Hi, I'd like you to start on a benchtop 1:1 projection mask aligner for 2-inch wafers. University labs and small sensor makers keep asking for one. Contact aligners wear out their masks and scratch the resist, and steppers are far beyond their budget. We'd build 40 a year. Each has to cost us no more than €25,000 to make, or these buyers can't pay for it.

It must print 2 µm lines in i-line resist (365 nm) over the middle 40 mm of the wafer, and nothing may touch the resist there. A 100 mJ/cm² exposure should take 30 s at most, and a trained operator should manage 30 wafers an hour. Later layers must land within 5 µm of earlier ones, aligned by eye on two marks up to 25 mm apart. Wafers are 50.8 mm across and 0.28 ± 0.025 mm thick, with a 15.9 mm flat. People lay them in by hand, with the flat pointing anywhere. Masks are 1.5 mm plates, 76.2 mm square, but some labs still have 50.8 mm ones and those should fit too.

There's 800 x 800 mm of bench and 1 m of height, not counting hose and cable bends. Keep it under 130 kg so four people can carry it in. The rooms are held at 20 to 22 °C. They have 230 V, air at 5 bar, nitrogen, and vacuum at 150 mbar absolute, all on 6 mm tube. It must take the usual 200 W short-arc mercury lamp (97 mm between shoulders, arc 41 mm from the anode shoulder). The labs own the separate lamp supply, which runs only while its 24 V interlock relay is powered. Opening the machine to change the lamp must put it out, and one stop button must halt all powered motion and the lamp.

---

### What 2 µm asks of the focus

Taking line width as 0.6 × wavelength / aperture, 2 µm needs an aperture of 0.6 × 0.365 / 2 = 0.11. A lens of 170 mm focal length at 1:1 has an aperture of 1 / (4 × f-number). At f/2 that is 0.125, which gives 1.75 µm. The depth of focus is then 0.365 / (2 × 0.125²) = ±12 µm. This small figure drives most of the layout:

- Wafer thickness varies by ±25 µm, twice the depth.
- An aluminium lens structure 476.5 mm long, from mask to wafer, grows 476.5 × 23e-6 = 11 µm per °C. Warmth also lengthens the focal length, and at 1:1 the focus moves away by four times that. If the whole lens followed fluorite, at about 42e-6 per °C, this would be 4 × 170 × 42e-6 = 29 µm. The metal's growth makes up for 11 µm of it, which leaves about 18 µm per °C.
- Thirty wafers an hour leaves 120 s each. At an estimated 5 mW/cm² the exposure takes 100 / 5 = 20 s of that.

### Choices that set the layout

| Question | Chosen | Rejected, and why |
|---|---|---|
| Imaging | Symmetric lens, whole field at once | A mirror relay is sharp only in a ring, so mask and wafer would have to scan together on a precise carriage |
| What sets wafer height | Wafer's top rim pressed up against pads hung from the lens flange | A chuck at fixed height passes on ±25 µm of thickness against ±12 µm of depth |
| Where to align | Under the lens, with a microscope that slides in | Aligning at the loading place means a half turn at 75 mm radius must repeat to 5 µm, or 0.004° |
| Wafer exchange | Turntable with two chucks | With one chuck on a slide, loading waits for the 20 s exposure |
| Mask support | Stage on top of the lens barrel | A separate post from the base puts base and bridge between mask and lens |

### One short path from mask to wafer

The hollow iron bridge carries the lens flange. The barrel slides in the flange with the mask stage on top, and a cage below holds the pads. For focus, base and turntable stay out of this path. Sideways, the lift on the base holds the wafer, so the joint between bridge and base must stay still between alignment and exposure.

Ten lenses form two like halves, with a 56 mm stop between them. Eight cells space them, and the field lenses lie on the outermost cells. The iris closes from f/1.8 to f/5.6, so coarse layers can trade resolution for depth.

Two rings with 1 mm threads set the distances from lens to wafer and from lens to mask, each by ±1 mm. With 200 lines a turn, one line is 5 µm. The mask distance also sets the scale: one line changes it by 0.005 / 170, or 1.2 µm across 40 mm. That is why the rings are separate and are read against verniers.

### Lifting the wafer to its focal plane

The table is 260 mm across and turns 180° in 3 s. A sprung roller in a notch centres it. Then a 10 mm air cylinder pushes a wedge 20 mm and raises the lift spindle 3.72 mm. Of this, 1 mm is free travel and 2.72 mm brings the wafer to the pads. At 2 bar the piston gives 0.2 × 78.5 = 15.7 N before friction.

The chuck rides on a half ball of 28 mm radius. With the chuck raised, the ball's centre lies 0.72 mm above the wafer, so levelling by 1° shifts the wafer sideways by only 0.72 × sin 1° = 0.013 mm. Vacuum then locks the ball.

The three pads lie between diameters 45 and 50.4, outside the 40 mm that must stay untouched. The flat may point anywhere, so the pads sit in a thin ball bearing and turn with the wafer instead of rubbing on it. A 76:1 worm turns the wafer 4.7° per knob turn.

### Seeing both patterns at once

The microscope slides 50 mm on a ball rail and puts a beam splitter between lens and wafer. A solid 20 mm glass cube would shift the focus by 20 × (1 − 1/1.52) = 6.8 mm, far beyond the rings' 1 mm, so the splitter is a thin pellicle in an open cube. The objective has 15 mm clear at 63 mm focal length, an aperture of 0.12. In green light it resolves 0.61 × 0.546 / 0.12 = 2.8 µm. The microscope scans ±16 mm front to back.

The operator moves the mask with two bought micrometer heads. Fine rotation is a 0.5 mm pitch screw acting at 52 mm radius. The cost target settles this: three motor axes with cameras would add drives and controls to a job the brief gives to the eye.

### Light, heat and the lamp

The illuminator swings 60° about a column to free the mask. Its shutter blade carries two filters: green at rest, for alignment, and 365 nm when the solenoid turns it 45°. A fan cools the lamp house. The lamp supply's interlock runs through switches that the rear panel and the lamp mount press, and through a thermostat.

### Materials and processes at 40 a year

Moulds and press tools would not pay back, so most pieces are cut from stock. Foam patterns need no draft or core boxes, which suits the large ribbed castings.

| Pieces | Material | Process and what it asks |
|---|---|---|
| Base, bridge | cast iron | Foam-pattern casting; rounded rooms, milling stock only on seats |
| Desk | aluminium A356 | Foam-pattern casting; seat and table opening milled |
| Hood, binocular head | aluminium A356 | Sand casting; hood core leaves by its open bottom and back |
| Barrels, cells, flange, rings, cage | aluminium 6061-T6 | Turned; locating faces cut in one chucking where possible |
| Mask slides | aluminium 6061-T6 | Milled, anodised black; rod bores gun drilled in line |
| Thread sleeve, mask tube | brass C360 | Turned, chrome plated; their threads run in the aluminium focus rings |
| Chucks, table post and sleeve | stainless steel 303 | Turned; chuck faces lapped |
| Pad ring | stainless steel 17-4PH | Turned; three pads lapped together |
| Wedge, lift spindle, index ring | 31CrMoV9 | Machined, nitrided, ground |
| Half ball, lift guide | tool steel O1 | Turned, hardened, ground |
| Console sheets | aluminium 5052-H32 | Laser cut, bent |
| Skirts | steel DC01 | Laser cut; side skirts bent |
| Lamp house panels | aluminium 6063-T6 | Lengths of extruded section, openings milled |

Bought parts include lenses, prisms, rails, bearings, cylinders, valves, gear motor, micrometers, eyepieces, timer, fan and solenoid.

### Building it in reach

1. Feet, lift, worm drive and table drive go into the open base, with their hoses and wires.
2. Skirts, desk, table and chucks cover them.
3. The bridge is fitted on the bench with flange, cage, rail and valves, then bolted down.
4. Consoles follow. The lens is stacked separately and lowered in, then the mask stage and microscope.
5. Column and illuminator come next. The lamp goes in through the open rear of its house.
6. Test exposures from 20 to 22 °C find best focus at an unchanged scale, which is then kept as a table of settings for the two rings.

### Check against the brief

| Target | Verdict |
|---|---|
| 2 µm lines over 40 mm | To be tested; 1.75 µm worked out at f/2 for a faultless lens. With the tolerances set, one lens in ten may exceed 0.27 waves there, so each must be measured, and a poor one recentred or rebuilt |
| Middle 40 mm untouched | Met; pads start at 45 mm diameter, 2.5 mm clear, and a wafer laid in its ring stands at most 1.2 mm off centre |
| 100 mJ/cm² in 30 s | To be tested; 20 s at the estimated intensity |
| 30 wafers an hour | To be tested; about 97 s remain after exposure and a half turn |
| Layers within 5 µm | To be tested; errors of sighting, scale, distortion and drift must first be added up |
| Marks 25 mm apart | Met; 32 mm, on a front-to-back line |
| Stated wafers, flat anywhere | Met; the flat lies 24.1 mm from the centre and pads start at 22.5 mm, and the lift has 0.9 mm to spare for ±0.025 mm of thickness; but half a turn of the wafer takes 38 knob turns |
| 76.2 mm masks | Met; held by vacuum |
| 50.8 mm masks | Met for fit; they lie loose in a 51.4 mm nest, without vacuum, and 0.8 mm lower, which takes most of the mask ring's 1 mm. At 1:1 the mask stands two focal lengths off, so a lens 0.1 mm too long in focal length uses up the 0.2 mm left, and focus with these masks must still be checked. Removable springs must hold them, as 0.6 mm of play puts the 5 µm between layers at risk |
| 800 x 800 x 1,000 mm | Met; up to 727 wide with a regulator knob screwed out, about 685 deep with the microscope fully forward, 879 high |
| 130 kg | To be tested; estimate 115 kg |
| 20 to 22 °C | Not met at f/2 with fixed ring settings; even when set at 21 °C, an estimated 18 µm of drift and up to 2.5 µm of pad ring error at the edge of the field make about 20 µm against 12 µm, see below |
| Services and lamp | Met; three 6 mm fittings, 230 V inlet, a socket and a terminal nut for the stated lamp |
| Lamp out when opened | Met; both ways in for a lamp change are switched |
| One stop button | Met; it cuts the 24 V supply, which stops the table motor, vents the cylinders and opens the lamp interlock |
| €25,000 | Not costed; served by foam patterns, hand alignment, cut sheet and bought motion parts, but a priced parts list must show it before release |

The main weakness is temperature. At f/2, 1 °C is estimated to shift the focus by more than its depth, so the lenses' own drift must be worked out before release, and fine layers need a stable room and a fresh focus check. The barrel must also get a thermometer, and the two rings a table of settings for each temperature, found by test exposures from 20 to 22 °C. The lamp house is estimated to reach 58 °C outside, which is hot to touch and must be measured. The usual limit for bare metal touched only by chance is 65 °C, so the house needs a hot-surface sign, and operators must swing the illuminator by its hood; the hood's temperature must be measured too. Evenness of the light is also still to be tested.

The model that follows still lacks the thermometer, the lamp house sign and the mask springs. No machine should be released without the first two; the springs hold up only machines for labs with 50.8 mm masks.

design.py (build123d, millimetres) builds the pieces and their assembly, and ends with product, the parts list, where each made piece names the folder of its shop programs. Part 1 of 8:

FILE: design.py
"""Benchtop 1:1 projection mask aligner for 2-inch wafers."""

from itertools import accumulate
from math import acos, atan, atan2, cos, degrees, hypot, pi, radians, sin, sqrt, tan
from typing import NamedTuple

from build123d import *


UP, DOWN, RIGHT, LEFT, BACK, FRONT = (0, 0, 1), (0, 0, -1), (1, 0, 0), (-1, 0, 0), (0, 1, 0), (0, -1, 0)
ADD, CUT, KEEP = Mode.ADD, Mode.SUBTRACT, Mode.INTERSECT
BOTH = (1, -1)
HERE = Location()


def at(x, y, z, way=UP):
    """A place whose z axis points along way; on an upright face its y axis points up."""
    across = {RIGHT: BACK, LEFT: FRONT, BACK: LEFT}.get(way, RIGHT)
    return Location(Plane((x, y, z), x_dir=across, z_dir=way))


def circle(r, z, count, start=0, way=UP):
    """Evenly spaced places round the z axis; way RIGHT points them outward."""
    return [Rot(0, 0, start + 360 * k / count) * at(r, 0, z, way) for k in range(count)]


def polar(r, angle):
    return r * cos(radians(angle)), r * sin(radians(angle))


def on(frame, places):
    return [frame * place for place in places]


# Stock sheet
THIN, SKIN, PLATE, CHASSIS, COVER = 0.91, 1.52, 1.9, 2.28, 3.04

# Tube fittings
BARB_D, BARB_L, FITTING_L = 3, 9, 16  # barbs for polyurethane tube 4 x 2.5

# Optical axis
AXIS_X, AXIS_Y = 10, 275
FOCAL_Z, STOP_Z, MASK_Z, ARC_Z = 144, 384, 620.5, 738
WAFER_D, WAFER_T, WAFER_FLAT = 50.8, 0.28, 15.9  # SEMI M1 2-inch wafer
MASK_W, MASK_T = 76.2, 1.5  # 3-inch mask plate
NEST_W, NEST_DEPTH, WINDOW_D = 51.4, 0.8, 48  # nest for a 2-inch mask plate, within the travel of the mask focus


def on_axis(z):
    return at(AXIS_X, AXIS_Y, z)


# Base
BASE_HALF, BASE_REAR_HALF, BASE_FRONT, BASE_BACK = 338.5, 345, 6, 620
BASE_BOTTOM, BASE_TOP, BASE_WALL, CAST_R = 20, 124, 7, 3
BAY_X, BAY_FRONT, BAY_BACK = 295, 400, 521
PAD_Z = 32  # machined pads on the floor of the base
CROSS_RIBS, LOW_RIBS_X, LOW_RIB_Y, LOW_RIB_TOP = (432, 578), (-140, 200), 165, 62
FOOT_X, FOOT_YS, FOOT_H = 306, (42, 578), 52
FOOT_PLACES = [at(s * FOOT_X, y, FOOT_H) for y in FOOT_YS for s in BOTH]
FOOT_ROOMS = [(*sorted((s * (FOOT_X - 40), s * 400)), *span) for s in BOTH for span in ((-50, FOOT_YS[0] + 40), (FOOT_YS[1] - 42, 700))]
CARRY_Z, CARRY_SEAT, CARRY_SUNK, CARRY_BUSH = 84.5, 26, 3, (22, 18, 28)
FRONT_CARRIES = [at(s * 246, BASE_FRONT + CARRY_SUNK, CARRY_Z, FRONT) for s in BOTH]
CARRY_PLACES = FRONT_CARRIES + [at(s * 210, BASE_BACK - CARRY_SUNK, CARRY_Z, BACK) for s in BOTH]
SERVICE_PORTS = [at(BAY_X, 460, z, RIGHT) for z in (60, 78, 96)]
SKIRT_BOTTOM, SKIRT_TOP, SKIRT_SEAM = 18, 122, 332
NOTCH_X, NOTCH_Y, NOTCH_Z = 273, 63, 42
DESK_HALF, DESK_DEPTH, DESK_TOP, DESK_RIM, DESK_WALL = 350, 400, 135, 25, 6
DESK_PLAY = 0.5  # round the skirts, which lie on milled faces of the base; paint takes 0.2 of it
DESK_LAP, DESK_INSIDE = BASE_FRONT - SKIN - DESK_PLAY, BASE_HALF + SKIN + DESK_PLAY
MAT_HALF, MAT_FRONT, MAT_BACK, MAT_CUT_R = 328, 20, 350, 142
MAT_TOP = DESK_TOP + PLATE
HAND_HOLES = (-230, -80, 130, 275), (222, 322, 110, 268)  # under the top plate, to the lift and to the table's drive
FRONT_SKIRT_AT = at(0, BASE_FRONT, 0, FRONT)
RIGHT_SKIRT_AT, LEFT_SKIRT_AT = (at(s * BASE_HALF, BASE_FRONT, 0) for s in BOTH)
DESK_AT = at(0, 0, DESK_TOP)
BLANK_AT = at(-279, 263, MAT_TOP)
STAND_AT, STAND_H, STAND_D = at(-165, 314, MAT_TOP), 159, 70
STAND_FOOT_H, STAND_THREAD, STAND_STUD = 6, 62, 30
RATING_AT, RATING_PLATE = at(BASE_REAR_HALF, 560, 96, RIGHT), (60, 26)

# Turntable
TABLE_D, TABLE_TOP, TABLE_T = 260, 141, 12
STATION_R, STATION_ANGLE, LID_R, LID_D = 75, -30, 71, 88
CHUCK_D, CHUCK_PILOT, CHUCK_SEAT, CHUCK_TOP_T = 90, 80, 5, 3
# A short register centres the chuck in the table. Raised, it has left that and has 1 of room all round to level and turn in; a cone leads it back
CHUCK_REGISTER, CHUCK_CONE, CHUCK_ROOM = 0.6, (1.2, 1.8), 1
POST_SPIGOT, TABLE_RECESS = (20, 4), 1.5  # they centre the post in the base and the table on its sleeve
PLACING_D = WAFER_D + 0.4  # a shallow ring just outside the wafer shows where to lay it
TABLE_X = AXIS_X + STATION_R * cos(radians(STATION_ANGLE))
TABLE_Y = AXIS_Y + STATION_R * sin(radians(STATION_ANGLE))
TABLE_AT = at(TABLE_X, TABLE_Y, TABLE_TOP) * Rot(0, 0, STATION_ANGLE)
CHUCK_PLACES = on(TABLE_AT, circle(STATION_R, 0, 2))
LID_PLACES = on(TABLE_AT, circle(LID_R, 0, 2, 90))
STATION_MARKS = on(TABLE_AT, circle(TABLE_D / 2 - 5.5, -3, 2, way=RIGHT))
POST_D, BEARING_D, BEARING_W = 20, 32, 7  # 6804 ball bearings
SLEEVE_Z, SLEEVE_D = 72, 42
SLEEVE_H = TABLE_TOP - TABLE_T - SLEEVE_Z
GEAR_TEETH, PINION_TEETH, GEAR_Z, GEAR_W = 72, 24, 106, 8  # module 1
MOTOR_X, MOTOR_Z = TABLE_X + (GEAR_TEETH + PINION_TEETH) / 2, 98
POST_AT, SLEEVE_AT, GEAR_AT = (at(TABLE_X, TABLE_Y, z) for z in (PAD_Z, SLEEVE_Z, GEAR_Z))
BEARING_PLACES = on(SLEEVE_AT, [HERE, at(0, 0, SLEEVE_H - BEARING_W)])
HUB_AT = at(TABLE_X, TABLE_Y, TABLE_TOP) * Rot(0, 0, 58)
POST_END, HUB_ROOF = 1.5, 4  # above the table; the hub's seal lies between them
HUB_BARBS = on(HUB_AT, circle(13, 8, 2, way=RIGHT))
HUB_D, HUB_H, HUB_LID_T = 28, 13, 4
POST_BARB = POST_AT * at(0, -10.5, 22, FRONT)
PINION_DROP = 1  # the index ring overhangs the pinion's teeth, and clears them by this
MOTOR_BRACKET_AT, MOTOR_AT, PINION_AT = (at(MOTOR_X, TABLE_Y, z) for z in (PAD_Z, MOTOR_Z, GEAR_Z - PINION_DROP))
# The gear drives the sleeve by two dogs in short slots. In these 2.2 degrees of lost motion the detent centres the table without turning the motor back
LOST_MOTION = 0.8
# A cam and a limit switch for each end of the half turn. The cam is set to trip 1 degree short, and the braked motor runs on for 2
CAM_BASE_R, LOBE_R, LOBE_NOSE, SWITCH_LIFT, INDEX_CAM_W = 25.5, 28.3, 10, 2, 8
ROLLER_R, SWITCH_T, SWITCH_Z, SWITCH_HINGE, SWITCH_HOLES = 2.4, 10.3, 77, Pos(22, 3.5), ((0.9, 7.8), (23.1, 18.1))
SWITCH_TILT, SWITCH_R = degrees(SWITCH_LIFT / SWITCH_HINGE.position.X), CAM_BASE_R + SWITCH_LIFT + ROLLER_R
LOBE_LAG = degrees(acos((SWITCH_R ** 2 + (LOBE_R - LOBE_NOSE) ** 2 - (LOBE_NOSE + ROLLER_R) ** 2) / (2 * SWITCH_R * (LOBE_R - LOBE_NOSE))))
SWITCH_LUGS = [at(26, y, SWITCH_T / 2, RIGHT) for y in (10, 16)]
SWITCH_STAND_AT = at(TABLE_X, TABLE_Y + SWITCH_R, PAD_Z)
LIMIT_SWITCHES = [SWITCH_STAND_AT * at(0, 0, SWITCH_Z - PAD_Z + k * SWITCH_T) for k in (1, 0)]
LIMIT_LEVERS = [place * SWITCH_HINGE * Rot(0, 0, tilt) for place, tilt in zip(LIMIT_SWITCHES, (0, SWITCH_TILT))]
INDEX_CAMS = [at(TABLE_X, TABLE_Y, place.position.Z + 1) * Rot(0, 0, turn) for place, turn in zip(LIMIT_SWITCHES, (LOBE_LAG, 180 - LOBE_LAG))]
# A sprung roller centres the table in one of two notches with 20 N; the motor lifts it out with 0.5 N m
INDEX_RING_D, INDEX_RING_W, SLEEVE_HEAD_D, NOTCH_R, NOTCH_ANGLE = 76, 7, 50, 34, 120
DETENT_ROLLER, DETENT_BUSH, DETENT_CLIP = (19, 6, 6), (12, 8, 10), (7, 14, 0.9)
LEVER_ARM, LEVER_TAIL, LEVER_T, SHIM_T = 60, 40, 8, 1
DETENT_SPRING_D, DETENT_SPRING_L, DETENT_WIRE = 8, 60, 1
ROLLER_SEAT = NOTCH_R + DETENT_ROLLER[0] / 2 / sin(radians(NOTCH_ANGLE / 2))
LEVER_LIFT = degrees(((INDEX_RING_D + DETENT_ROLLER[0]) / 2 - ROLLER_SEAT) / LEVER_ARM)
INDEX_RING_AT = GEAR_AT * Pos(0, 0, GEAR_W)
DETENT_LEVER_AT = INDEX_RING_AT * Pos(LEVER_ARM, -ROLLER_SEAT)
DETENT_ROLLER_AT = DETENT_LEVER_AT * Pos(-LEVER_ARM, 0, SHIM_T)
ANCHOR_D, ANCHOR_L, ANCHOR_NECK = 3, 16, 2.5
DETENT_SPRING_AT = DETENT_LEVER_AT * at(LEVER_TAIL, -ANCHOR_D / 2, ANCHOR_NECK - ANCHOR_L, FRONT)
DETENT_PINS = on(DETENT_LEVER_AT, [at(LEVER_TAIL, 0, -ANCHOR_L), at(LEVER_TAIL, -DETENT_SPRING_L - ANCHOR_D, 2 * ANCHOR_NECK - ANCHOR_L, DOWN)])
INDEX_POST_AT, SPRING_PILLAR_AT = (at(place.position.X, place.position.Y, PAD_Z) for place in (DETENT_LEVER_AT, DETENT_PINS[1]))
INDEX_POST_H, SPRING_PILLAR_H = GEAR_Z + GEAR_W - DETENT_BUSH[2] - PAD_Z, 63
CHUCK_SEAL, HUB_SEAL, SEAL_GROOVE = (55, 1.5), (10, 3), (2, 1.15)  # O-rings, bore and cord; width and depth of the chuck's groove

# Chuck lift and wafer rotation, heights from the pad
LIFT_AT = on_axis(PAD_Z)
LIFT_DOWELS = on(LIFT_AT, [at(-7, y, 0) for y in (-34, 44)])
LIFT_H, SPINDLE_D, TIP_Z, GUIDE_D, GUIDE_Z = 70, 16, 18, 22, 22
# The wafer meets the reference pads while the piston has 5 to go, and at 2 bar bears on them with about 18 N
PISTON_STROKE, WEDGE_STROKE, LIFT_GAP, CYLINDER_NOSE = 25, 20, 1, 8
LIFT_STROKE = FOCAL_Z - WAFER_T - TABLE_TOP + LIFT_GAP
BALL_R, SHOULDER_R = 28, 1.5
WORM_MODULE, WORM_D, WHEEL_TEETH, WHEEL_W, WORM_Z = 0.5, 10, 76, 6, 61
WORM_Y = (WORM_MODULE * WHEEL_TEETH + WORM_D) / 2
WHEEL_Z = WORM_Z - WHEEL_W / 2
SPINDLE_KEY_Z, SPINDLE_KEYWAY = WHEEL_Z + 7 - TIP_Z, (2.04, 12, 2.4, 0.8)  # width, travel, depth and corner radius
MITRE_TEETH, MITRE_BACK = 20, 20
LIFT_CYLINDER_AT, LIFT_ROD_OUT = LIFT_AT * at(-42, 0, 8, RIGHT) * Rot(0, 0, 180), 22
WEDGE_HEEL, WEDGE_TOE, WEDGE_HALF = -28, 10, 8
LIFT_REEDS = [LIFT_CYLINDER_AT * Pos(0, 0, -23 - back) * Rot(0, 0, 90) for back in (PISTON_STROKE, PISTON_STROKE - WEDGE_STROKE)]
WHEEL_AT = LIFT_AT * at(0, 0, WHEEL_Z)
WORM_AT = LIFT_AT * at(0, WORM_Y, WORM_Z, RIGHT)
LIFT_CAP_AT = LIFT_AT * at(0, 0, LIFT_H)
VACUUM_Z = 38
LIFT_BARB = LIFT_AT * at(0, 36, VACUUM_Z, BACK)

# Rotation knob
KNOB_X, KNOB_Y = 285, AXIS_Y + WORM_Y
KNOB_BRACKET_AT, KNOB_RING_AT, KNOB_AT = (at(KNOB_X, KNOB_Y, z) for z in (PAD_Z, MAT_TOP, MAT_TOP + 3))
MITRE_PLACES = [at(KNOB_X, KNOB_Y, PAD_Z + WORM_Z) * Rot(0, 0, 90 - 180 / MITRE_TEETH), at(KNOB_X, KNOB_Y, PAD_Z + WORM_Z, LEFT) * Rot(0, 0, 90)]
BUSH_D, BUSH_L, KNOB_MARK = 10, 10, -22
KNOB_BUSHES = [place * Pos(0, 0, MITRE_BACK + 0.1) for place in MITRE_PLACES]
# Along the worm's axis: its two bushes, and a coupling that slips before the worm wheel's teeth can yield
WORM_ROOM, COUPLING_D, COUPLING_L = (-10.05, 18.05), 20, 30
WORM_BUSHES = on(WORM_AT, [at(0, 0, WORM_ROOM[0], DOWN), at(0, 0, WORM_ROOM[1])])
COUPLING_S = KNOB_X - AXIS_X - MITRE_BACK - BUSH_L - 0.2 - COUPLING_L / 2
COUPLING_AT = WORM_AT * Pos(0, 0, COUPLING_S)
PILOT_AT = at(237, 319, MAT_TOP)
PILOT_LUGS = [at(s * 2.5, 0, -22, DOWN) for s in BOTH]
BASE_PADS = [(AXIS_X - 48, MOTOR_X + 56, TABLE_Y - 60, AXIS_Y + 56), (KNOB_X - 58, KNOB_X - 12, KNOB_Y - 25, KNOB_Y + 25),
             tuple(v + s * 15 for v in tuple(SPRING_PILLAR_AT.position)[:2] for s in (-1, 1))]

# Bridge, from the optical axis and the top of the base
BRIDGE_AT = on_axis(BASE_TOP)
BRIDGE_HALF, BRIDGE_FRONT, BRIDGE_BACK, BRIDGE_H, ARCH_H = 119, -96, 343, 188, 134
BRIDGE_WALL, DECK_T, LUG_X, LUG_H = 10, 12, 130, 14
BRIDGE_TOP = BASE_TOP + BRIDGE_H
DECK_Z = BRIDGE_TOP - DECK_T
LENS_PAD_Z = BRIDGE_TOP + 1.5
BACK_PLATE_Y = 388
BACK_PLATE_AT = at(AXIS_X, BACK_PLATE_Y, 212, FRONT)
BACK_BARBS = on(BACK_PLATE_AT, [at(x, y, COVER) for x, y in ((68, -32), (83, -15), (83, 3))])
NAME_PLATE_AT, NAME_PLATE = at(AXIS_X, AXIS_Y + BRIDGE_FRONT, 292, FRONT), (224, 35)
LEVEL_AT = at(95, 203, BRIDGE_TOP)
LENS_PAD_D, PAD_BLEND, CABLE_WAY = 190, 5, 44
DOWEL_PLACES = [at(AXIS_X + s * LUG_X, y + s * 17, BASE_TOP) for s, y in zip(BOTH, CROSS_RIBS)]
DOWEL_SEAT = 5.985  # a light press fit for a 6 mm ISO 2338 pin
BASE_WAYS = [*[at(x, CROSS_RIBS[0], 85, FRONT) for x in (-60, AXIS_X)], *[at(AXIS_X + s * (BRIDGE_HALF - BRIDGE_WALL / 2), 490, 85, RIGHT) for s in BOTH]]
BRIDGE_WAYS = [at(AXIS_X, y, 214, RIGHT) for y in (505, 560)]
PLATE_GROMMET_AT = BACK_PLATE_AT * at(-72, 20, COVER)
REAR_COVER_AT, REAR_OPENING, REAR_LAP = BRIDGE_AT * at(42, BRIDGE_BACK, 63, BACK), (58, 50), 10  # half sizes of the way in to valves and hoses

# Valve manifold behind the back plate; its y axis points down and its z axis to the rear
MANIFOLD_AT = BACK_PLATE_AT * at(-25, -15, 0, DOWN)
MANIFOLD_ENDS, MANIFOLD_H, MANIFOLD_T, PORT_ROW, VALVE_PITCH = (-44, 60), 17, 30, 11, 16
VALVE_X = {name: k * VALVE_PITCH for k, name in enumerate(("mask", "chuck", "nitrogen", "lift", "shuttle", "dump"), -2)}
PORT_A, PORT_P, PORT_B = 8, 15, 22  # a valve joins P to A when it is on, and to B when it is off
VALVE_PLACES = on(MANIFOLD_AT, [at(x, -MANIFOLD_H, PORT_P, FRONT) for x in VALVE_X.values()])
# The supply reaches P of the dump valve; a plugged cross drilling leads from its A into the gallery that feeds P of the lift and shuttle valves
GALLERY_END, CROSS_DRILLING, AIR_GALLERY = at(MANIFOLD_ENDS[1], 0, PORT_P, RIGHT), at(VALVE_X["dump"], 0, MANIFOLD_T), 3.5
MANIFOLD_PORTS = {
    "hub": at(MANIFOLD_ENDS[0], -PORT_ROW, PORT_P, LEFT), "air": at(MANIFOLD_ENDS[1], -PORT_ROW, PORT_P, RIGHT), "cooling": at(0, MANIFOLD_H, 18, BACK),
    "vacuum": at(-1.5 * VALVE_PITCH, -PORT_ROW, MANIFOLD_T),
    **{port: at(VALVE_X[port.split()[0]], 0, MANIFOLD_T) for port in ("nitrogen", "lift down", "shuttle out")},
    **{port: at(x, PORT_ROW, MANIFOLD_T) for port, x in zip(("mask", "chuck", "purge", "lift up", "shuttle in"), VALVE_X.values())},
}

# Consoles, from the foot of the panel on the machine's centre line
CONSOLE_AT = at(AXIS_X, 371, BASE_TOP)
CONSOLE_IN, CONSOLE_OUT, CONSOLE_DEPTH, CONSOLE_H = BRIDGE_HALF + 0.5, 329, 247, 179
PANEL_SLOPE, SIDE_LEAN = 12, 2
HATCH_X, HATCH_Y, HATCH_W, HATCH_L = 226, 140, 162, 137
PANEL = CONSOLE_AT * Rot(90 - PANEL_SLOPE, 0, 0)
FLANK = CONSOLE_AT * Pos(CONSOLE_OUT, 0, 0) * Rot(0, -SIDE_LEAN, 0) * at(0, 0, 0, RIGHT)
LEFT_FLANK = CONSOLE_AT * Pos(-CONSOLE_OUT, 0, 0) * Rot(0, SIDE_LEAN, 0) * at(0, 0, 0, LEFT)
HATCH_PLACES = [CONSOLE_AT * at(s * HATCH_X, HATCH_Y, CONSOLE_H) for s in BOTH]
PANEL_TOP = CONSOLE_H - COVER - 0.2
CONSOLE_BACKS = [CONSOLE_AT * at(0, CONSOLE_DEPTH - CHASSIS / 2, 0, side) for side in (FRONT, BACK)]
LEDGE_PLACES = [hatch * at(0, s * (HATCH_L / 2 - 10), -COVER) * Rot(0, 0, 90 - 90 * s) for hatch in HATCH_PLACES for s in BOTH]
LEDGE_REACH = 41.8  # the front ledge backs the top edge of the panel
STAY_W, STAY_H = 12, 16  # a bar on each side of the bridge props the panel, and ties cover and back to the frame
STAY_PLACES = on(CONSOLE_AT, [at(s * (BRIDGE_HALF + STAY_W / 2), 0, CONSOLE_H - COVER) for s in BOTH])
EXPOSURE_LAMP_AT, STOP_AT, TIMER_AT = on(PANEL, [at(160.5, 155, 0), at(281, 42, 0), at(250, 127, 0)])
TOGGLE_PLACES = on(PANEL, [at(158.5, 105, 0), at(158.5, 42, 0), at(199, 42, 0)])
TOGGLE_THROW, TOGGLE_PIVOT = 12, 5
TOGGLE_SET = (1, -1, -1)
LEVER_PLACES = [place * Pos(0, 0, TOGGLE_PIVOT) * Rot(s * TOGGLE_THROW, 0, 0) for place, s in zip(TOGGLE_PLACES, TOGGLE_SET)]
REGULATOR_PLACES = on(FLANK, [at(209, v, -COVER) for v in (113, 31)])
REGULATOR_IN, REGULATOR_OUT = (at(s * 8, 0, -CHASSIS - 53, DOWN) for s in BOTH)
FUSE_AT, INLET_AT = on(FLANK, [at(94, v, -COVER) for v in (71, 32)])
CONTROL_SOCKET_AT, BALLAST_SOCKET_AT = (BRIDGE_AT * at(x, BRIDGE_BACK, 70, BACK) for x in (-40, -80))
PLUG_TAIL_AT, PLUG_TAIL = at(8, 0, 18, RIGHT), 34

# Controls inside the consoles
LUG_L, RING_T = 6, 0.8
INLET_LUGS = [at(x, y, -18, DOWN) for x, y in ((-7, -3), (7, -3), (0, 4))]
FUSE_LUGS = [at(s * 4, 0, -30, DOWN) for s in BOTH]
BUTTON_LUGS = [at(sx * 3.5, sy * 3, -32, DOWN) for sy in BOTH for sx in BOTH]
TOGGLE_LUGS = [at(0, y, -CHASSIS - 20, DOWN) for y in (0, 8, -8)]
TIMER_DEPTH = 65
TIMER_LUGS = [at(x, 0, -TIMER_DEPTH, DOWN) for x in (-12, -4, 4, 12)]
SOCKET_LUGS = [at(*polar(4.5, 90 - 90 * k), -10, DOWN) for k in range(4)]
SUPPLY_AT, SUPPLY_W, SUPPLY_L, SUPPLY_H = at(219, 513, BASE_TOP + CHASSIS), 82, 99, 30
SUPPLY_TERMINALS = [at(19 - 9.5 * k, -SUPPLY_L / 2, 12, FRONT) for k in range(5)]  # L, N, earth, 0 V, 24 V
# The first nut fixes the earth stud, the second holds the incoming earth alone, the third the two onward ones; each has a toothed washer
EARTH_STUD_AT, EARTH_WASHER, EARTH_NUT = at(278, 520, BASE_TOP), (8, 4.3, 0.5), (4, 7, 3.2)
EARTH_TIERS = [EARTH_STUD_AT * Pos(0, 0, CHASSIS + k * (EARTH_WASHER[2] + EARTH_NUT[2]) + rings * RING_T) for k, rings in enumerate((0, 1, 3))]
BOARD_W, BOARD_L, BOARD_T, BOARD_LIFT = 150, 116, 1.6, 12
BOARD_AT = at(-232, 504, BASE_TOP + BOARD_LIFT)
BOARD_HOLES = [at(x, s * (BOARD_L / 2 - 5), 0) for x in (5 - BOARD_W / 2, 15, BOARD_W / 2 - 5) for s in BOTH]
CONNECTORS = {
    "J1": ("SUPPLY", "GND"),
    "J2": ("+24V", "START", "HOME", "MANUAL", "SHUTTER", "GND", "PARKED", "GND", "TIMING", "END", "UP", "SHUTTLE", "DIRECT", "DIRECT", "AUTO"),
    "J3": ("MOTOR_A", "MOTOR_B", "+24V", "AT_A", "+24V", "AT_B", "TURN", "DRIVE", "RAISE", "TOUCH", "+24V", "PILOT"),
    "J4": ("HOME", "GND", "LOCK", "GND", "LOCK", "GND", "RAISE", "GND", "SHUTTLE", "GND", "+24V", "GND", None),
    "J5": ("SHUTTER", "GND", "+24V", "LIGHT", "+24V", "GND", "PARK", "PARKED", "+24V", "HOME", None),  # with the spare pins, no two plugs are alike
}

# Projection lens
BARREL_D, BARREL_BOTTOM, BARREL_JOINT, BARREL_TOP = 110, 260, 408.5, 497.5
FLANGE_Z, FLANGE_D, SPIGOT_D = LENS_PAD_Z + SKIN, 186, 120
WAFER_RING_Z, APERTURE_Z, MASK_RING_Z = FLANGE_Z + 25, 379.5, 539
WAFER_SCALE_D, APERTURE_D, MASK_SCALE_D = 161, 124, 124.5
FOCUS_PITCH, FOCUS_TRAVEL, FOCUS_TICKS = 1, 1, 200
WAFER_THREAD, MASK_THREAD, MASK_GUIDE_D = 116, 84, 80
BARREL_COLLAR = 112, -2.1, -0.03  # diameter and faces, from the aperture ring: that turns on it, and the thread sleeve carries the lens by it
WAFER_NECK_H, MASK_NECK_H = 18, 16  # the necks on which the rings turn; three screws in each ring take up its end play there
MASK_TUBE_D = MASK_GUIDE_D - 0.04
APERTURE_TICKS = (-20, 0, 8, 15, 22, 28, 34, 39, 44, 48, 52)
TICK_D, TICK_DEPTH = 1.2, 0.15  # the lines are round-bottomed
# Engraved lines, each an angle and a length: 5 microns a line on the rings, read to 1 on the verniers
MICRON_SCALE = [(360 * k / FOCUS_TICKS, 4 if k % 10 else 7) for k in range(FOCUS_TICKS)]
VERNIER = [(0.8 * angle, -5) for angle, _ in MICRON_SCALE[:6]]
APERTURE_SCALE, APERTURE_INDEX = [(angle, -4) for angle in APERTURE_TICKS], [(0, 5)]
# Knurled grips: diameter, from, to
WAFER_GRIP, APERTURE_GRIP, MASK_GRIP = (167, 17.5, 31), (125, 1.5, 16), (126.5, 14.5, 29.5)
JOINT_THREAD, MOUNT_THREAD, COLLAR_THREAD = 104, 106, 116  # all of 1 mm pitch
# Mask mount and cage are turned on plain spigots until they face the front, and are then held by set screws in a waist
MOUNT_SPIGOT, CAGE_SPIGOT, WAIST_DEPTH, WAIST_W = 94, 80, 1, 5
SEAT_PLAY = 0.16  # of pieces that are slid on by hand, turned to their place and screwed fast
MOUNT_SLEEVE_D, MOUNT_SLEEVE_H, MASK_GUIDE = 111.5, 23, (12, 51)


class Glass(NamedTuple):
    """A lens of the projection lens: its air gap, thickness and radii, counted away from the middle of the barrel."""
    d: float
    clear: float
    gap: float
    thick: float
    inner_r: float
    outer_r: float

    def sag(self, r):
        return r * (1 - sqrt(1 - (self.clear / 2 / r) ** 2))


CELL_BORE, PILOT_D, PILOT_TOP, CLOSE_FIT = 98, 102, 12, 0.02  # the bore for the cells, the pilot between the barrels, and the play in both
# Two like halves of five lenses. At 365 nm the focal length is 170, the stop of 56 gives a pupil of 94, f/1.8, and mask and wafer lie 476.5 apart
# at 1:1. Over the field of 45 the wavefront is within 0.12 waves at f/2 and 0.08 at f/2.8, which resolve 1.8 and 2.5 microns; 546 nm comes to the same focus.
# With radii held to 0.03 %, thicknesses and gaps to 0.02 and each lens centred in its cell to 0.005, nine lenses in ten keep within 0.27 and 0.11 waves.
GLASSES = {
    "inner fluorite": Glass(66, 62, 8.5, 15, 61.5, -131.3),
    "outer fluorite": Glass(62, 58, 0.6, 8.5, 69.9, 592),
    "light flint": Glass(56, 52, 7.5, 16, -94.6, 48.2),
    "crown": Glass(60, 56, 11.5, 5, -478, 71.2),
    "field": Glass(CELL_BORE - CLOSE_FIT, 94.5, 26, 22.5, 172.9, -92.8),
}
GLASS_D, CLEAR_D = GLASSES["field"][:2]
OUTER_POLES = accumulate(glass.gap + glass.thick for glass in GLASSES.values())
RIMS = {kind: (pole - glass.thick + glass.sag(glass.inner_r), pole + glass.sag(glass.outer_r)) for (kind, glass), pole in zip(GLASSES.items(), OUTER_POLES)}
CELL_FACES = (15, 28.5, 34.5, 65, RIMS["field"][0])  # the field lens lies on the last cell
CELL_SPANS = dict(zip(GLASSES, zip(CELL_FACES, CELL_FACES[1:])))
FLOATING_CELL = CELL_SPANS["light flint"]  # in the lower barrel three screws shift it until the coma on the axis is gone
RETAINER_D, LENS_MIDDLE = 100, (FOCAL_Z + MASK_Z) / 2
LENS_RETAINER = RETAINER_D, CLEAR_D, 7
LENS_HALVES = [on_axis(LENS_MIDDLE), on_axis(LENS_MIDDLE) * Rot(180, 0, 0)]
# Heights from the stop in the upper barrel, 1, and in the lower, -1
SEAT_Z, RETAINER_Z = ({s: LENS_MIDDLE - STOP_Z + s * z for s in BOTH} for z in (CELL_FACES[0], RIMS["field"][1] + 1.5))
STOP_PLANE_AT, FLANGE_AT, WAFER_RING_AT, APERTURE_AT, MASK_MOUNT_AT, MASK_RING_AT = map(on_axis, (STOP_Z, FLANGE_Z, WAFER_RING_Z, APERTURE_Z, BARREL_TOP, MASK_RING_Z))
# Iris: five blades on each face of the turning ring. Each carries its pivot, which turns in the ring, and a stud for the slot of a fixed cam
STOP_D, IRIS_D, IRIS_HALF, LEAF_T, LEAF_STEP, CAM_T = 56, 100, 3, 0.3, 0.35, 2.66
LEAVES, LEAF_PIVOT_R, LEAF_STUD = 5, 43.5, (-0.7, -7.5)
LEAF_SWINGS = {-APERTURE_TICKS[0]: 0, 0: 4.5, -APERTURE_TICKS[-1]: 25}  # turn of the ring: swing of a blade
SAW_D, SAW_PATH_R, SAW_W, SAW_OVERRUN = 25, 46, 3.2, 8.3  # the slot for the iris pin, and how many degrees it runs on beyond the saw's centre
CAM_Z, UPPER_CAM_D, LOWER_CAM_D = IRIS_HALF + LEAVES * LEAF_STEP + 0.05, PILOT_D - 0.15, IRIS_D + 0.1
UPPER_PIVOTS, LOWER_PIVOTS = (on(STOP_PLANE_AT, circle(LEAF_PIVOT_R, 0, LEAVES, start)) for start in (0, 180 / LEAVES))
LEAF_PLACES = [pivot * Pos(0, 0, s * (IRIS_HALF + (k + 1) * LEAF_STEP - LEAF_T / 2)) * Rot(0, 0, LEAF_SWINGS[0])
               for s, pivots in zip(BOTH, (UPPER_PIVOTS, LOWER_PIVOTS)) for k, pivot in enumerate(pivots)]
LEAF_PIVOTS = [place * at(0, 0, 0, DOWN if k < LEAVES else UP) * Pos(0, 0, -LEAF_T / 2) for k, place in enumerate(LEAF_PLACES)]
LEAF_STUDS = [place * at(*LEAF_STUD, 0, UP if k < LEAVES else DOWN) * Pos(0, 0, -LEAF_T / 2) for k, place in enumerate(LEAF_PLACES)]
UPPER_CAM_AT, LOWER_CAM_AT = STOP_PLANE_AT * Pos(0, 0, CAM_Z), STOP_PLANE_AT * Pos(0, 0, -CAM_Z - CAM_T) * Rot(0, 0, 180 / LEAVES)
RING_HANDLES = [MASK_RING_AT * Rot(0, 0, -85) * at(MASK_GRIP[0] / 2, 0, 25, RIGHT), WAFER_RING_AT * Rot(0, 0, 180) * at(WAFER_GRIP[0] / 2, 0, 25, RIGHT)]
# A plunger presses the barrel, and one the mask tube, against one side of its guide with 60 N. It stands off the centre, and so also
# holds the keyway against one flank of its key, with more torque than the focusing thread can drag
SIDE_PLUNGERS = [FLANGE_AT * Rot(0, 0, 110) * at(50.2, 19, 16, RIGHT), MASK_MOUNT_AT * Rot(0, 0, 120) * at(36.8, 12, 32.5, RIGHT)]
SIDE_PIN_L, SIDE_PLUNGER_L = 3, 19
COLLAR_Z, CAGE_TOP, CAGE_BOTTOM, CAGE_D = 240, 215, 153, 94
COLLAR_AT, CAGE_AT = on_axis(COLLAR_Z), on_axis(CAGE_BOTTOM)
PURGE_BARB = CAGE_AT * Rot(0, 0, 70) * at(CAGE_D / 2 - 0.5, 0, 40, RIGHT)
WINDOW_FLOOR, WINDOW_BACK = 10, 32
# Three pads, lapped in one plane, take the rim of the wafer inside its flat. Their ring runs in a ball bearing and turns with the wafer
PAD_RING_AT, PAD_SPAN, PAD_ANGLE, PAD_H = on_axis(FOCAL_Z), (45, 50.4), 12, 1
# The bearing runs true to 0.004 along its axis, and the pads are lapped parallel to its shoulder within 0.002: at any angle the edge of the field stays within
# 0.0025 of its plane. Both rings are cemented while a weight holds them on their shoulders, as the lift does in use
PAD_BEARING, PAD_BEARING_Z = (65, 50, 7), 4
# The reference ring hangs on three screws against spring washers: they set the wafer's plane parallel to the image of the mask, 2 mrad each way
RING_SPIGOT, TILT_GAP, TILT_WASHER = 70, 0.7, (7, 3.2, 0.5)

# Mask stage, from the underside of its housing
STAGE_Z, STAGE_D, STAGE_H, STAGE_FLOOR, STAGE_TURN = 597, 147, 17, 3, -3
STAGE_AT = on_axis(STAGE_Z) * Rot(0, 0, STAGE_TURN)
STAGE_PLATE_AT, MASK_TUBE_AT, STAGE_COVER_AT = on(STAGE_AT, [at(0, 0, z) for z in (-15, -20, STAGE_H)])
STAGE_TRAVEL, HOLDER_SPIGOT, HUB_NUT = 2, 51, (64, 58, 4)
STAGE_BEARING, STAGE_BEARING_Z = (71, 60, 5), -21  # a preloaded crossed-roller ring carries the overhang of the micrometers without play
X_SLIDE_HALF, Y_SLIDE_HALF, SLIDE_BOTTOM, SLIDE_TOP, ROD_ROOM = 36, 44, 3.3, 16.5, 4
ROD_Z, PUSH_Z, ANVIL_R, BRACKET_R = 6, 11.5, 78, 98
BRACKET_HALF, BRACKET_POST, BRACKET_CREST = 15, 12, 6
X_ROD_Y, Y_ROD_X = 31.5, 44.5
X_RODS = on(STAGE_AT, [at(0, s * X_ROD_Y, ROD_Z, RIGHT) for s in BOTH])
Y_RODS = on(STAGE_AT, [at(s * Y_ROD_X, 0, ROD_Z, BACK) for s in BOTH])
# The rods slide into their seats by hand, and a set screw at each end holds them down. The y rods stand out at the rear, to be drawn
ROD_SEAT, ROD_TOP, Y_ROD_SPAN = 3.01, ROD_Z + 1.5, (-55, 65)
STAGE_SIDES = [STAGE_AT, STAGE_AT * Rot(0, 0, -90)]
BRACKET_PLACES = [side * at(BRACKET_R, 0, 0) for side in STAGE_SIDES]
EAR_HOLES = [side * at(r, s * y, STAGE_H + CHASSIS) for side in STAGE_SIDES for r, y in ((67, 13), (BRACKET_R - BRACKET_POST / 2, 10.5)) for s in BOTH]
MICROMETER_PLACES = [side * at(BRACKET_R, 0, PUSH_Z, RIGHT) for side in STAGE_SIDES]
ANVIL_PLACES = [side * at(ANVIL_R, 0, PUSH_Z, LEFT) for side in STAGE_SIDES]
X_ANVIL_L, Y_ANVIL_L = 45, 40
RETURN_SPRING_D, RETURN_SPRING_L, RETURN_WIRE, RETURN_Z = 6, 14, 0.7, 12.5
TURN_SPRING_D, TURN_WIRE = 3, 0.5
# The x spring stands beside the line of its anvil: its couple holds the X slide against its rods, and its thrust the Y slide
RETURN_SPRINGS = on(STAGE_AT, [at(-33, 22, RETURN_Z, LEFT), at(0, 41, RETURN_Z, BACK)])
HOLDER_AT = STAGE_AT * at(0, 0, MASK_Z - STAGE_Z)
MASK_PINS = on(HOLDER_AT, [at(x, y, -3.5) for x, y in ((-15, MASK_W / 2 + 1), (15, MASK_W / 2 + 1), (-MASK_W / 2 - 1, 0))])
NIPPLE_AT, NIPPLE_L, NIPPLE_BORE = HOLDER_AT * at(0, 42, -2, BACK), 13, 0.5  # the fine bore keeps the chuck's vacuum while the mask's groove lies open
NIPPLE_SHANK, NIPPLE_THROAT, NIPPLE_WAY = 5, 3.8, 1.2
TURN_ARM, TURN_Z, TURN_TRAVEL = 52, -8, 2.5
HOOK_FROM, HOOK_TO = Vector(38.5, -14, -10.5), Vector(69, 4, -10.5)
HOOK_WAY = (HOOK_TO - HOOK_FROM).normalized()
STAGE_PINS = on(STAGE_AT, [at(0, TURN_ARM, -13), at(HOOK_FROM.X, HOOK_FROM.Y, -13)])
SPRING_POSTS = on(STAGE_AT, [at(HOOK_TO.X, HOOK_TO.Y, -18.5), at(-18, -57, -18.5)])
TURN_SPRING_AT = STAGE_AT * Location(Plane(HOOK_FROM + HOOK_WAY * 1.5, z_dir=HOOK_WAY))
TURN_SPRING_L = (HOOK_TO - HOOK_FROM).length - 3
TURN_BLOCK_X, TURN_STOP = -18, 3  # a jaw of the block stops the stage at this angle, just beyond the reach of the screw
TURN_BLOCK_AT = STAGE_PLATE_AT * at(TURN_BLOCK_X, TURN_ARM, 0)
TURN_SCREW_AT = STAGE_AT * at(-1.5, TURN_ARM, TURN_Z, LEFT)
TURN_NUT, TURN_GRIP = (8.5, 24.5), (12, 54, 64)  # from the tip of the screw
TURN_CLIP_Z = TURN_NUT[0] - TURN_TRAVEL - 0.6

# Microscope, from the middle of its lower front edge; it is parked one stroke left of the axis
SHUTTLE_STROKE, SCAN_TRAVEL, SCAN_SET = 50, 16, 6
SCAN_RANGE = -SCAN_TRAVEL - SCAN_SET, SCAN_TRAVEL - SCAN_SET
SCOPE_X, SCOPE_Y, SCOPE_Z = AXIS_X - SHUTTLE_STROKE, 102, 174
SCOPE_AT = at(SCOPE_X, SCOPE_Y, SCOPE_Z)
SCOPE_HALF, SCOPE_H, SCOPE_DEPTH, SHELF_DEPTH, SHELF_H = 76, 114.5, 45, 106, 35
CREASE_Z, CREASE_BACK = 23.5, 3
CHIN = Pos(0, CREASE_BACK, 0) * Rot(degrees(atan(CREASE_BACK / CREASE_Z)), 0, 0)
BEAM_Y, BEAM_Z, PRISM_W, CUBE_W, OBJECTIVE_D, ECCENTRIC = 23, 17, 16, 20, 19.5, 2
FOCUS_Y, DRUM_Z, SCOPE_WALL, SMALL_GRIP = 95, 80, 6, (13.5, 0.8, 13.2)
# The objective stands close behind the cube: 15 clear at a focal length of 63 is an aperture of 0.12, which resolves 2.8 microns
OBJECTIVE_CLEAR, OBJECTIVE_LENS, OBJECTIVE_SEAT = 15, (17, 5), 65.5
FOCUS_PIN = 8.5, 9.95  # from the axis of the objective
WAVE_T, WAVE_FREE = 0.5, 0.9  # height of a wave washer, fitted and free
RAIL_Y, RAIL_Z, RAIL_L, GUIDE_H = 192, 274, 214, 28  # size 15 profile rail
RAIL_AT, RUNNER_AT, SADDLE_AT = at(AXIS_X, RAIL_Y, RAIL_Z), at(SCOPE_X, RAIL_Y, RAIL_Z), at(SCOPE_X, RAIL_Y, RAIL_Z - GUIDE_H)
SADDLE_HALF, SADDLE_SPAN = 40, (-34, 20)
SHUTTLE_Y, SHUTTLE_Z = 207.5, 286
SHUTTLE_CYLINDER_AT, SHUTTLE_ROD_OUT = at(-5, SHUTTLE_Y, SHUTTLE_Z, LEFT), 81
SHUTTLE_MOUNT_AT, MOUNT_LUG, MOUNT_FOOT, NOSE_NUT = at(-9, SHUTTLE_Y, DECK_Z), (-0.5, 4), 6, (CYLINDER_NOSE, 11, 3)
SHUTTLE_ARM_AT = at(SCOPE_X - SADDLE_HALF, SHUTTLE_Y, SHUTTLE_Z, LEFT)
SHUTTLE_REED = SHUTTLE_CYLINDER_AT * Pos(0, 0, -25)
ROD_NUTS = [LIFT_AT * at(WEDGE_HEEL, 0, 8, LEFT), at(SCOPE_X - SADDLE_HALF, SHUTTLE_Y, SHUTTLE_Z, RIGHT)]
SHELF_AT = SCOPE_AT * at(0, 79, SHELF_H)
# The microscope scans on two size 9 ball rails, whose runners hang under the saddle: they bear 14.7 N m, and its weight makes 2.7 at most
SCAN_RAIL, SCAN_RUNNER = (9, 70, 6.5), (20, 29, 10)  # width, length and height
SCAN_RUNNERS = on(SHELF_AT, [at(s * 27.5, 0, 0) for s in BOTH])
SCAN_RAILS = [place * Pos(0, 1.5) for place in SCAN_RUNNERS]
SCAN_MODULE, SCAN_TEETH, SCAN_W, RACK_PITCH_H, RACK_GAPS = 0.5, 18, 8, 17.5, range(-8, 16)
SCAN_R = SCAN_MODULE * SCAN_TEETH / 2
RACK_AT, SCAN_BUSH_END = SHELF_AT * at(0, -15, 0), 75.5
SCAN_PINION_AT = RACK_AT * at(0, 0, RACK_PITCH_H + SCAN_R, RIGHT)
FOCUS_SHAFT_AT = SCOPE_AT * at(0, FOCUS_Y, BEAM_Z, RIGHT)
SMALL_KNOBS = [FOCUS_SHAFT_AT * at(0, 0, 84), SCAN_PINION_AT * at(0, 0, SCAN_BUSH_END + WAVE_T)]
OBJECTIVE_AT = SCOPE_AT * at(0, FOCUS_Y, BEAM_Z, BACK)
NOSE_AT = SCOPE_AT * at(0, SHELF_DEPTH, BEAM_Z)
CUBE_Y = AXIS_Y + SCAN_SET - SCOPE_Y - SHELF_DEPTH
DRUM_AT = SCOPE_AT * at(0, BEAM_Y, DRUM_Z, FRONT)
DRUM_KNOB_AT = DRUM_AT * at(0, 0, BEAM_Y + 0.5)
LENS_PLATE_AT = SCOPE_AT * at(0, BEAM_Y, SCOPE_H - 6)
NECK_D, NECK_H, NECK_REACH, NECK_BEAM_Z, HEAD_RING_H = 59, 50, 44, 26, 18.5
NECK_AT = SCOPE_AT * at(0, BEAM_Y - NECK_REACH, SCOPE_H)
HEAD_RING_AT, HEAD_AT = on(NECK_AT, [at(0, 0, NECK_H), at(0, 0, NECK_H + HEAD_RING_H)])
HEAD_SPIGOT, HEAD_WAIST, CLAMP_GRIP = 42, 40, (8, 12, 18)
HEAD_CLAMP_AT = HEAD_AT * at(HEAD_WAIST / 2, 0, -4.5, RIGHT)
PRISM_PLACES = [SCOPE_AT * at(0, BEAM_Y, BEAM_Z), NECK_AT * at(0, NECK_REACH, NECK_BEAM_Z) * Rot(180, 0, 0), NECK_AT * at(0, 0, NECK_BEAM_Z)]
SIGHT = Pos(0, 0, 4) * Rot(45, 0, 0)
HEAD_D, HEAD_HALF, HEAD_L, FACE_HALF = 108, 20, 58, 18.5
HEAD_BOWL, HEAD_STALK, HEAD_FOOT_D, HEAD_FOOT_H = ((0, -2), (50, -2), (HEAD_D, 27, 70)), ((59.5, 5.8, 2), (54, 26, 16)), 68, 5.5
HEAD_CHIN = SIGHT * Pos(0, -HEAD_HALF, HEAD_L) * Rot(6, 0, 0)
PRISM_ROOM, SIGHT_BORE = (45, 34), 17  # half width and floor
INCLINING_AT = Pos(0, -PRISM_W / 2, SIGHT.position.Z - PRISM_W / 2 * tan(radians(22.5)))  # the edge of the Schmidt prism
INCLINING_ROOM = -PRISM_W / 2, 8.5, -12, 18.2, -9, 17.5  # milled from below; the prism is cemented to its left wall
FACE_AT = HEAD_AT * SIGHT * at(0, 0, HEAD_L)
EYE_SPACING, EYE_TRAVEL, FACE_T, EYE_TUBE_L = 59, 6, 3, 28
EYE_SHANK, EYE_NUT = 26, (30, 24, 4)
PRISM_SEAT = 1.2  # depth of the milled seats that place and square the three prisms of the head
EYE_BOSS, EYE_SHIFT = (28, 26.6, 4), 0.7  # boss, waist and height; three screws shift each eye tube on it, 1.6 degrees of sight each way
EYE_TUBE_D, EYE_TUBE_H, DIOPTRE_Z = 33, 17, 18.1
DIOPTRE_THREAD, DIOPTRE_FOOT, DIOPTRE_TRAVEL = 28, 5.6, (-1, 12)  # 1 mm, or 1.6 dioptres, a turn; it is used to 5 and comes off at 12
DIOPTRE_SCALE, DIOPTRE_INDEX = [(45 * k + 22.5, 2.5) for k in range(8)], [(angle, -3) for angle in (0, 180)]
EYE_PLACES = on(FACE_AT, circle(EYE_SPACING / 2, FACE_T, 2))
EYE_SLOTS = [FACE_AT * place * Rot(0, 0, 90) for place in circle((EYE_SPACING + EYE_TRAVEL) / 2, 0, 2)]
EYE_TUBES = [place * at(0, 0, 3) for place in EYE_PLACES]
EYEPIECES = [place * at(0, 0, EYE_TUBE_L) for place in EYE_TUBES]
EYE_PRISM_Z = PRISM_ROOM[1] + CUBE_W / 2 - HEAD_L - FACE_T - 3  # each slide carries its outer prism, so the beam follows the eye spacing
EYE_PRISMS = [place * Pos(0, 0, EYE_PRISM_Z) * Rot(0, 0, 90) for place in EYE_TUBES]

EYE_SEAT_Z = EYE_PRISM_Z + PRISM_W / 2 + 3

# Column and illuminator. The collector fills a fly's-eye integrator, whose lenslets the relay lens lays over each other on the mask; the condenser images it
# into the stop as a disc of 27, sigma 0.55 at f/2. With 0.7 W/sr at 365 nm from the arc, of which filters and glass pass a fifth, the wafer gets about 5 mW/cm2,
# even to 4 % at every stop
COLUMN_Y, COLUMN_D, SOCKET_H, SOCKET_FLANGE = 423, 60, 97, 6
COLUMN_BORE, COLUMN_TENON, CAPITAL_SCREW_R = 47.6, 8, 27
COLUMN_TOP, SWIVEL_Z, ARM_Z, ARM_T, SWING = 633, 644, 657, 10, 60
ARM_TOP = ARM_Z + ARM_T
SOCKET_AT, COLUMN_AT, CAPITAL_AT, SWIVEL_AT, ARM_AT = (at(AXIS_X, COLUMN_Y, z) for z in (BRIDGE_TOP, BRIDGE_TOP + SOCKET_FLANGE, COLUMN_TOP, SWIVEL_Z, ARM_Z))
GROMMET_PLACES = [at(AXIS_X, COLUMN_Y, z) * Rot(0, 0, turn) * at(COLUMN_D / 2 - 1, 0, 0, RIGHT) for z, turn in ((519, -50), (497, -100))]
# A pin fixes the angle of the capital, with its stop and detent, to the column and its grommets; the column is trimmed in its socket
CAPITAL_PIN_AT = CAPITAL_AT * at(CAPITAL_SCREW_R, 0, COLUMN_TENON)
LINE_FILTER_R = 38
LINE_FILTER_AT = at(AXIS_X, COLUMN_Y, 600) * Rot(0, 0, -50) * Pos(LINE_FILTER_R, 0)
LINE_FILTER_IN, LINE_FILTER_OUT = Rot(0, 0, -60) * at(9, 0, 24, RIGHT), at(0, 0, 0, DOWN)
JOURNAL_D, DETENT_R, SWIVEL_NUT = 70, 44, (79, 64, 4.5)
STOP_ANGLE, SWING_BUFFER = 185, (9, 4.8, 5.5)  # a polyurethane sleeve on the stop pin takes the blow at each end of the swing
SWING_PIN_AT, PLUNGER_AT = SWIVEL_AT * Pos(*polar(DETENT_R, STOP_ANGLE)), SWIVEL_AT * at(0, DETENT_R, 0)
DIMPLE_H, BALL_SUNK = 1.1, Pos(0, 0, -0.95)
# A reed sensor in the arm finds a magnet in the capital: the shutter opens only over the mask, and the mask's vacuum lets go when the arm is swung aside
HOME_MAGNET_AT, HOME_NUT_AT = (at(AXIS_X, COLUMN_Y, z) * Pos(*polar(55, 240)) for z in (SWIVEL_Z, ARM_TOP))
HOME_SENSOR_AT, HOME_SENSOR_L = HOME_MAGNET_AT * Pos(0, 0, 2), 30
HOOD_AT = on_axis(ARM_TOP)
HOOD_R, HOOD_L, HOOD_H, HOOD_BROW, HOOD_CREST, HOOD_WALL = 57, 209, 131, 92, 73, 4
HOOD_BOSS_Y = 90
HOOD_EAR, HOOD_EAR_GAP = 51, 1  # two screws in its top draw the hood on to its rim, toward the ears of the lamp bracket
CONDENSER_D, CONDENSER_THREAD = 113, 90
CONDENSER_RETAINER = CONDENSER_THREAD, 82, 5
CONDENSER_AT, LOCK_RING_AT = on_axis(636), on_axis(659.5)
CONDENSER_BARB = CONDENSER_AT * Rot(0, 0, 28) * at(CONDENSER_D / 2 - 0.5, 0, 9, RIGHT)
BEAM_H = ARC_Z - ARM_TOP
MIRROR_AT = on_axis(ARC_Z) * Rot(45, 0, 0)
MOUNT_T, CHEEK_HALF = 8, 28
CHEEK_PLACES = on(HOOD_AT, [at(s * 35, 0, MOUNT_T, RIGHT) for s in BOTH])
OPTIC_D, OPTIC_RIM, OPTIC_THREAD, WALL_T = 42, 3, 44, 8  # small lenses and filters
OPTIC_RETAINER = OPTIC_THREAD, 39, OPTIC_RIM
RELAY_D, WALL_HALF = 54, 44
RELAY_WALL_AT, SHUTTER_WALL_AT, LAMP_BRACKET_AT = (at(AXIS_X, y, ARC_Z, FRONT) for y in (356, 440, 472))
WALL_FEET = (RELAY_WALL_AT, 32), (SHUTTER_WALL_AT, 32), (LAMP_BRACKET_AT, 32), (LAMP_BRACKET_AT, 18)  # pairs of screws
SHUTTER_ARM, SHUTTER_SWING = 42, 45
SOLENOID_AT = SHUTTER_WALL_AT * at(0, -SHUTTER_ARM, 0)
BLADE_AT = SOLENOID_AT * at(0, 0, -WALL_T - 1)
# The blade carries two filters: at rest the green one, whose light the resist does not see, and on the solenoid's stroke the one for 365 nm
BLADE_T, BLADE_HUB, FILTER_D, FILTER_T, FIELD_STOP_D = 3, (12, 8), 25, 2, 22
FILTER_PLACES = [BLADE_AT * Rot(0, 0, turn) * Pos(0, SHUTTER_ARM, -BLADE_T) for turn in (0, -SHUTTER_SWING)]
FLAG_R, BUFFER = FILTER_D / 2 + 2.5, (6, 2.8, 5)
BLADE_FLANK = 90 - SHUTTER_SWING - degrees(acos((BLADE_HUB[0] / 2 - FLAG_R) / SHUTTER_ARM))
BUFFER_SPOT = (Rot(0, 0, BLADE_FLANK) * Pos((BLADE_HUB[0] + BUFFER[0]) / 2, 20)).position
BUFFER_PLACES = on(SOLENOID_AT, [at(s * BUFFER_SPOT.X, BUFFER_SPOT.Y, -WALL_T, DOWN) for s in BOTH])

# Lamp house, from the middle of its underside
HOUSE_Y, HOUSE_Z, HOUSE_HALF, HOUSE_H, HOUSE_WALL = 551, 586, 65, 280, 8
HOUSE_IN, ARC_H = HOUSE_HALF - HOUSE_WALL, ARC_Z - HOUSE_Z
FIN_PITCH, FIN_GAPS, FIN_GAP = 5.6, 16, 3
END_PANEL, SIDE_PANEL = (HOUSE_HALF, 18, 5, 1.3), (HOUSE_IN, 20, 12, 0.3)  # half width; number, diameter and depth of the flutes
HOUSE_AT = at(AXIS_X, HOUSE_Y, HOUSE_Z)
HOUSE_TOP_AT = HOUSE_AT * at(0, 0, HOUSE_H)
HOUSE_RIGHT, HOUSE_REAR, HOUSE_LEFT, HOUSE_FRONT = on(HOUSE_AT, circle(HOUSE_HALF, 0, 4, way=RIGHT))
CELL_L, CELL_NUT, CAP_H, CAP_FLOOR = 27, (56, 48, 4), 13, 3
CELL_PLACES = [panel * at(0, ARC_H, -HOUSE_WALL - CELL_L, DOWN) for panel in (HOUSE_FRONT, HOUSE_REAR)]
OPTIC_PLACES = [SHUTTER_WALL_AT, LAMP_BRACKET_AT, *CELL_PLACES]
IN_SEAT = Pos(0, 0, -2 * OPTIC_RIM)
INSULATOR_L = 9
INSULATOR_PLACES = on(LAMP_BRACKET_AT, [at(sx * 28, sy * 32, -WALL_T) for sx in BOTH for sy in BOTH])
FAN_AT = HOUSE_REAR * at(0, 55, -HOUSE_WALL, DOWN)
FAN_BORE, AIR_SLOTS, AIR_SLOT_W = 57, 10, 4  # the slots of the air inlet lie in the flutes and span the fan's bore
LAMP_MOUNT_H, ANODE_L, LAMP_L = 34, 41, 97
WASHER_T, WASHER_SINK = 1.6, 14.5
LAMP_AT, LAMP_SOCKET_AT, STANDOFF_AT = on(HOUSE_AT, [at(0, 0, ARC_H - ANODE_L - drop) for drop in (0, 17, 57 + RING_T)])
STEM_D, STEM_FOOT, ARC_TRAVEL = 20, -16, 2
LAMP_SCREW_AT, LAMP_NUT_AT = HOUSE_AT * at(0, 0, STEM_FOOT), LAMP_AT * at(0, 0, LAMP_L + RING_T)
INTERLOCK_AT = HOUSE_AT * Location(Plane((SWITCH_T - HOUSE_IN, HOUSE_IN - ROLLER_R, 125), x_dir=DOWN, z_dir=LEFT))
SHADE_AT, SHADE = HOUSE_AT * at(-HOUSE_IN, 22, 92, RIGHT), (48, 14, 34, 55)  # height, flange, reach and its angle
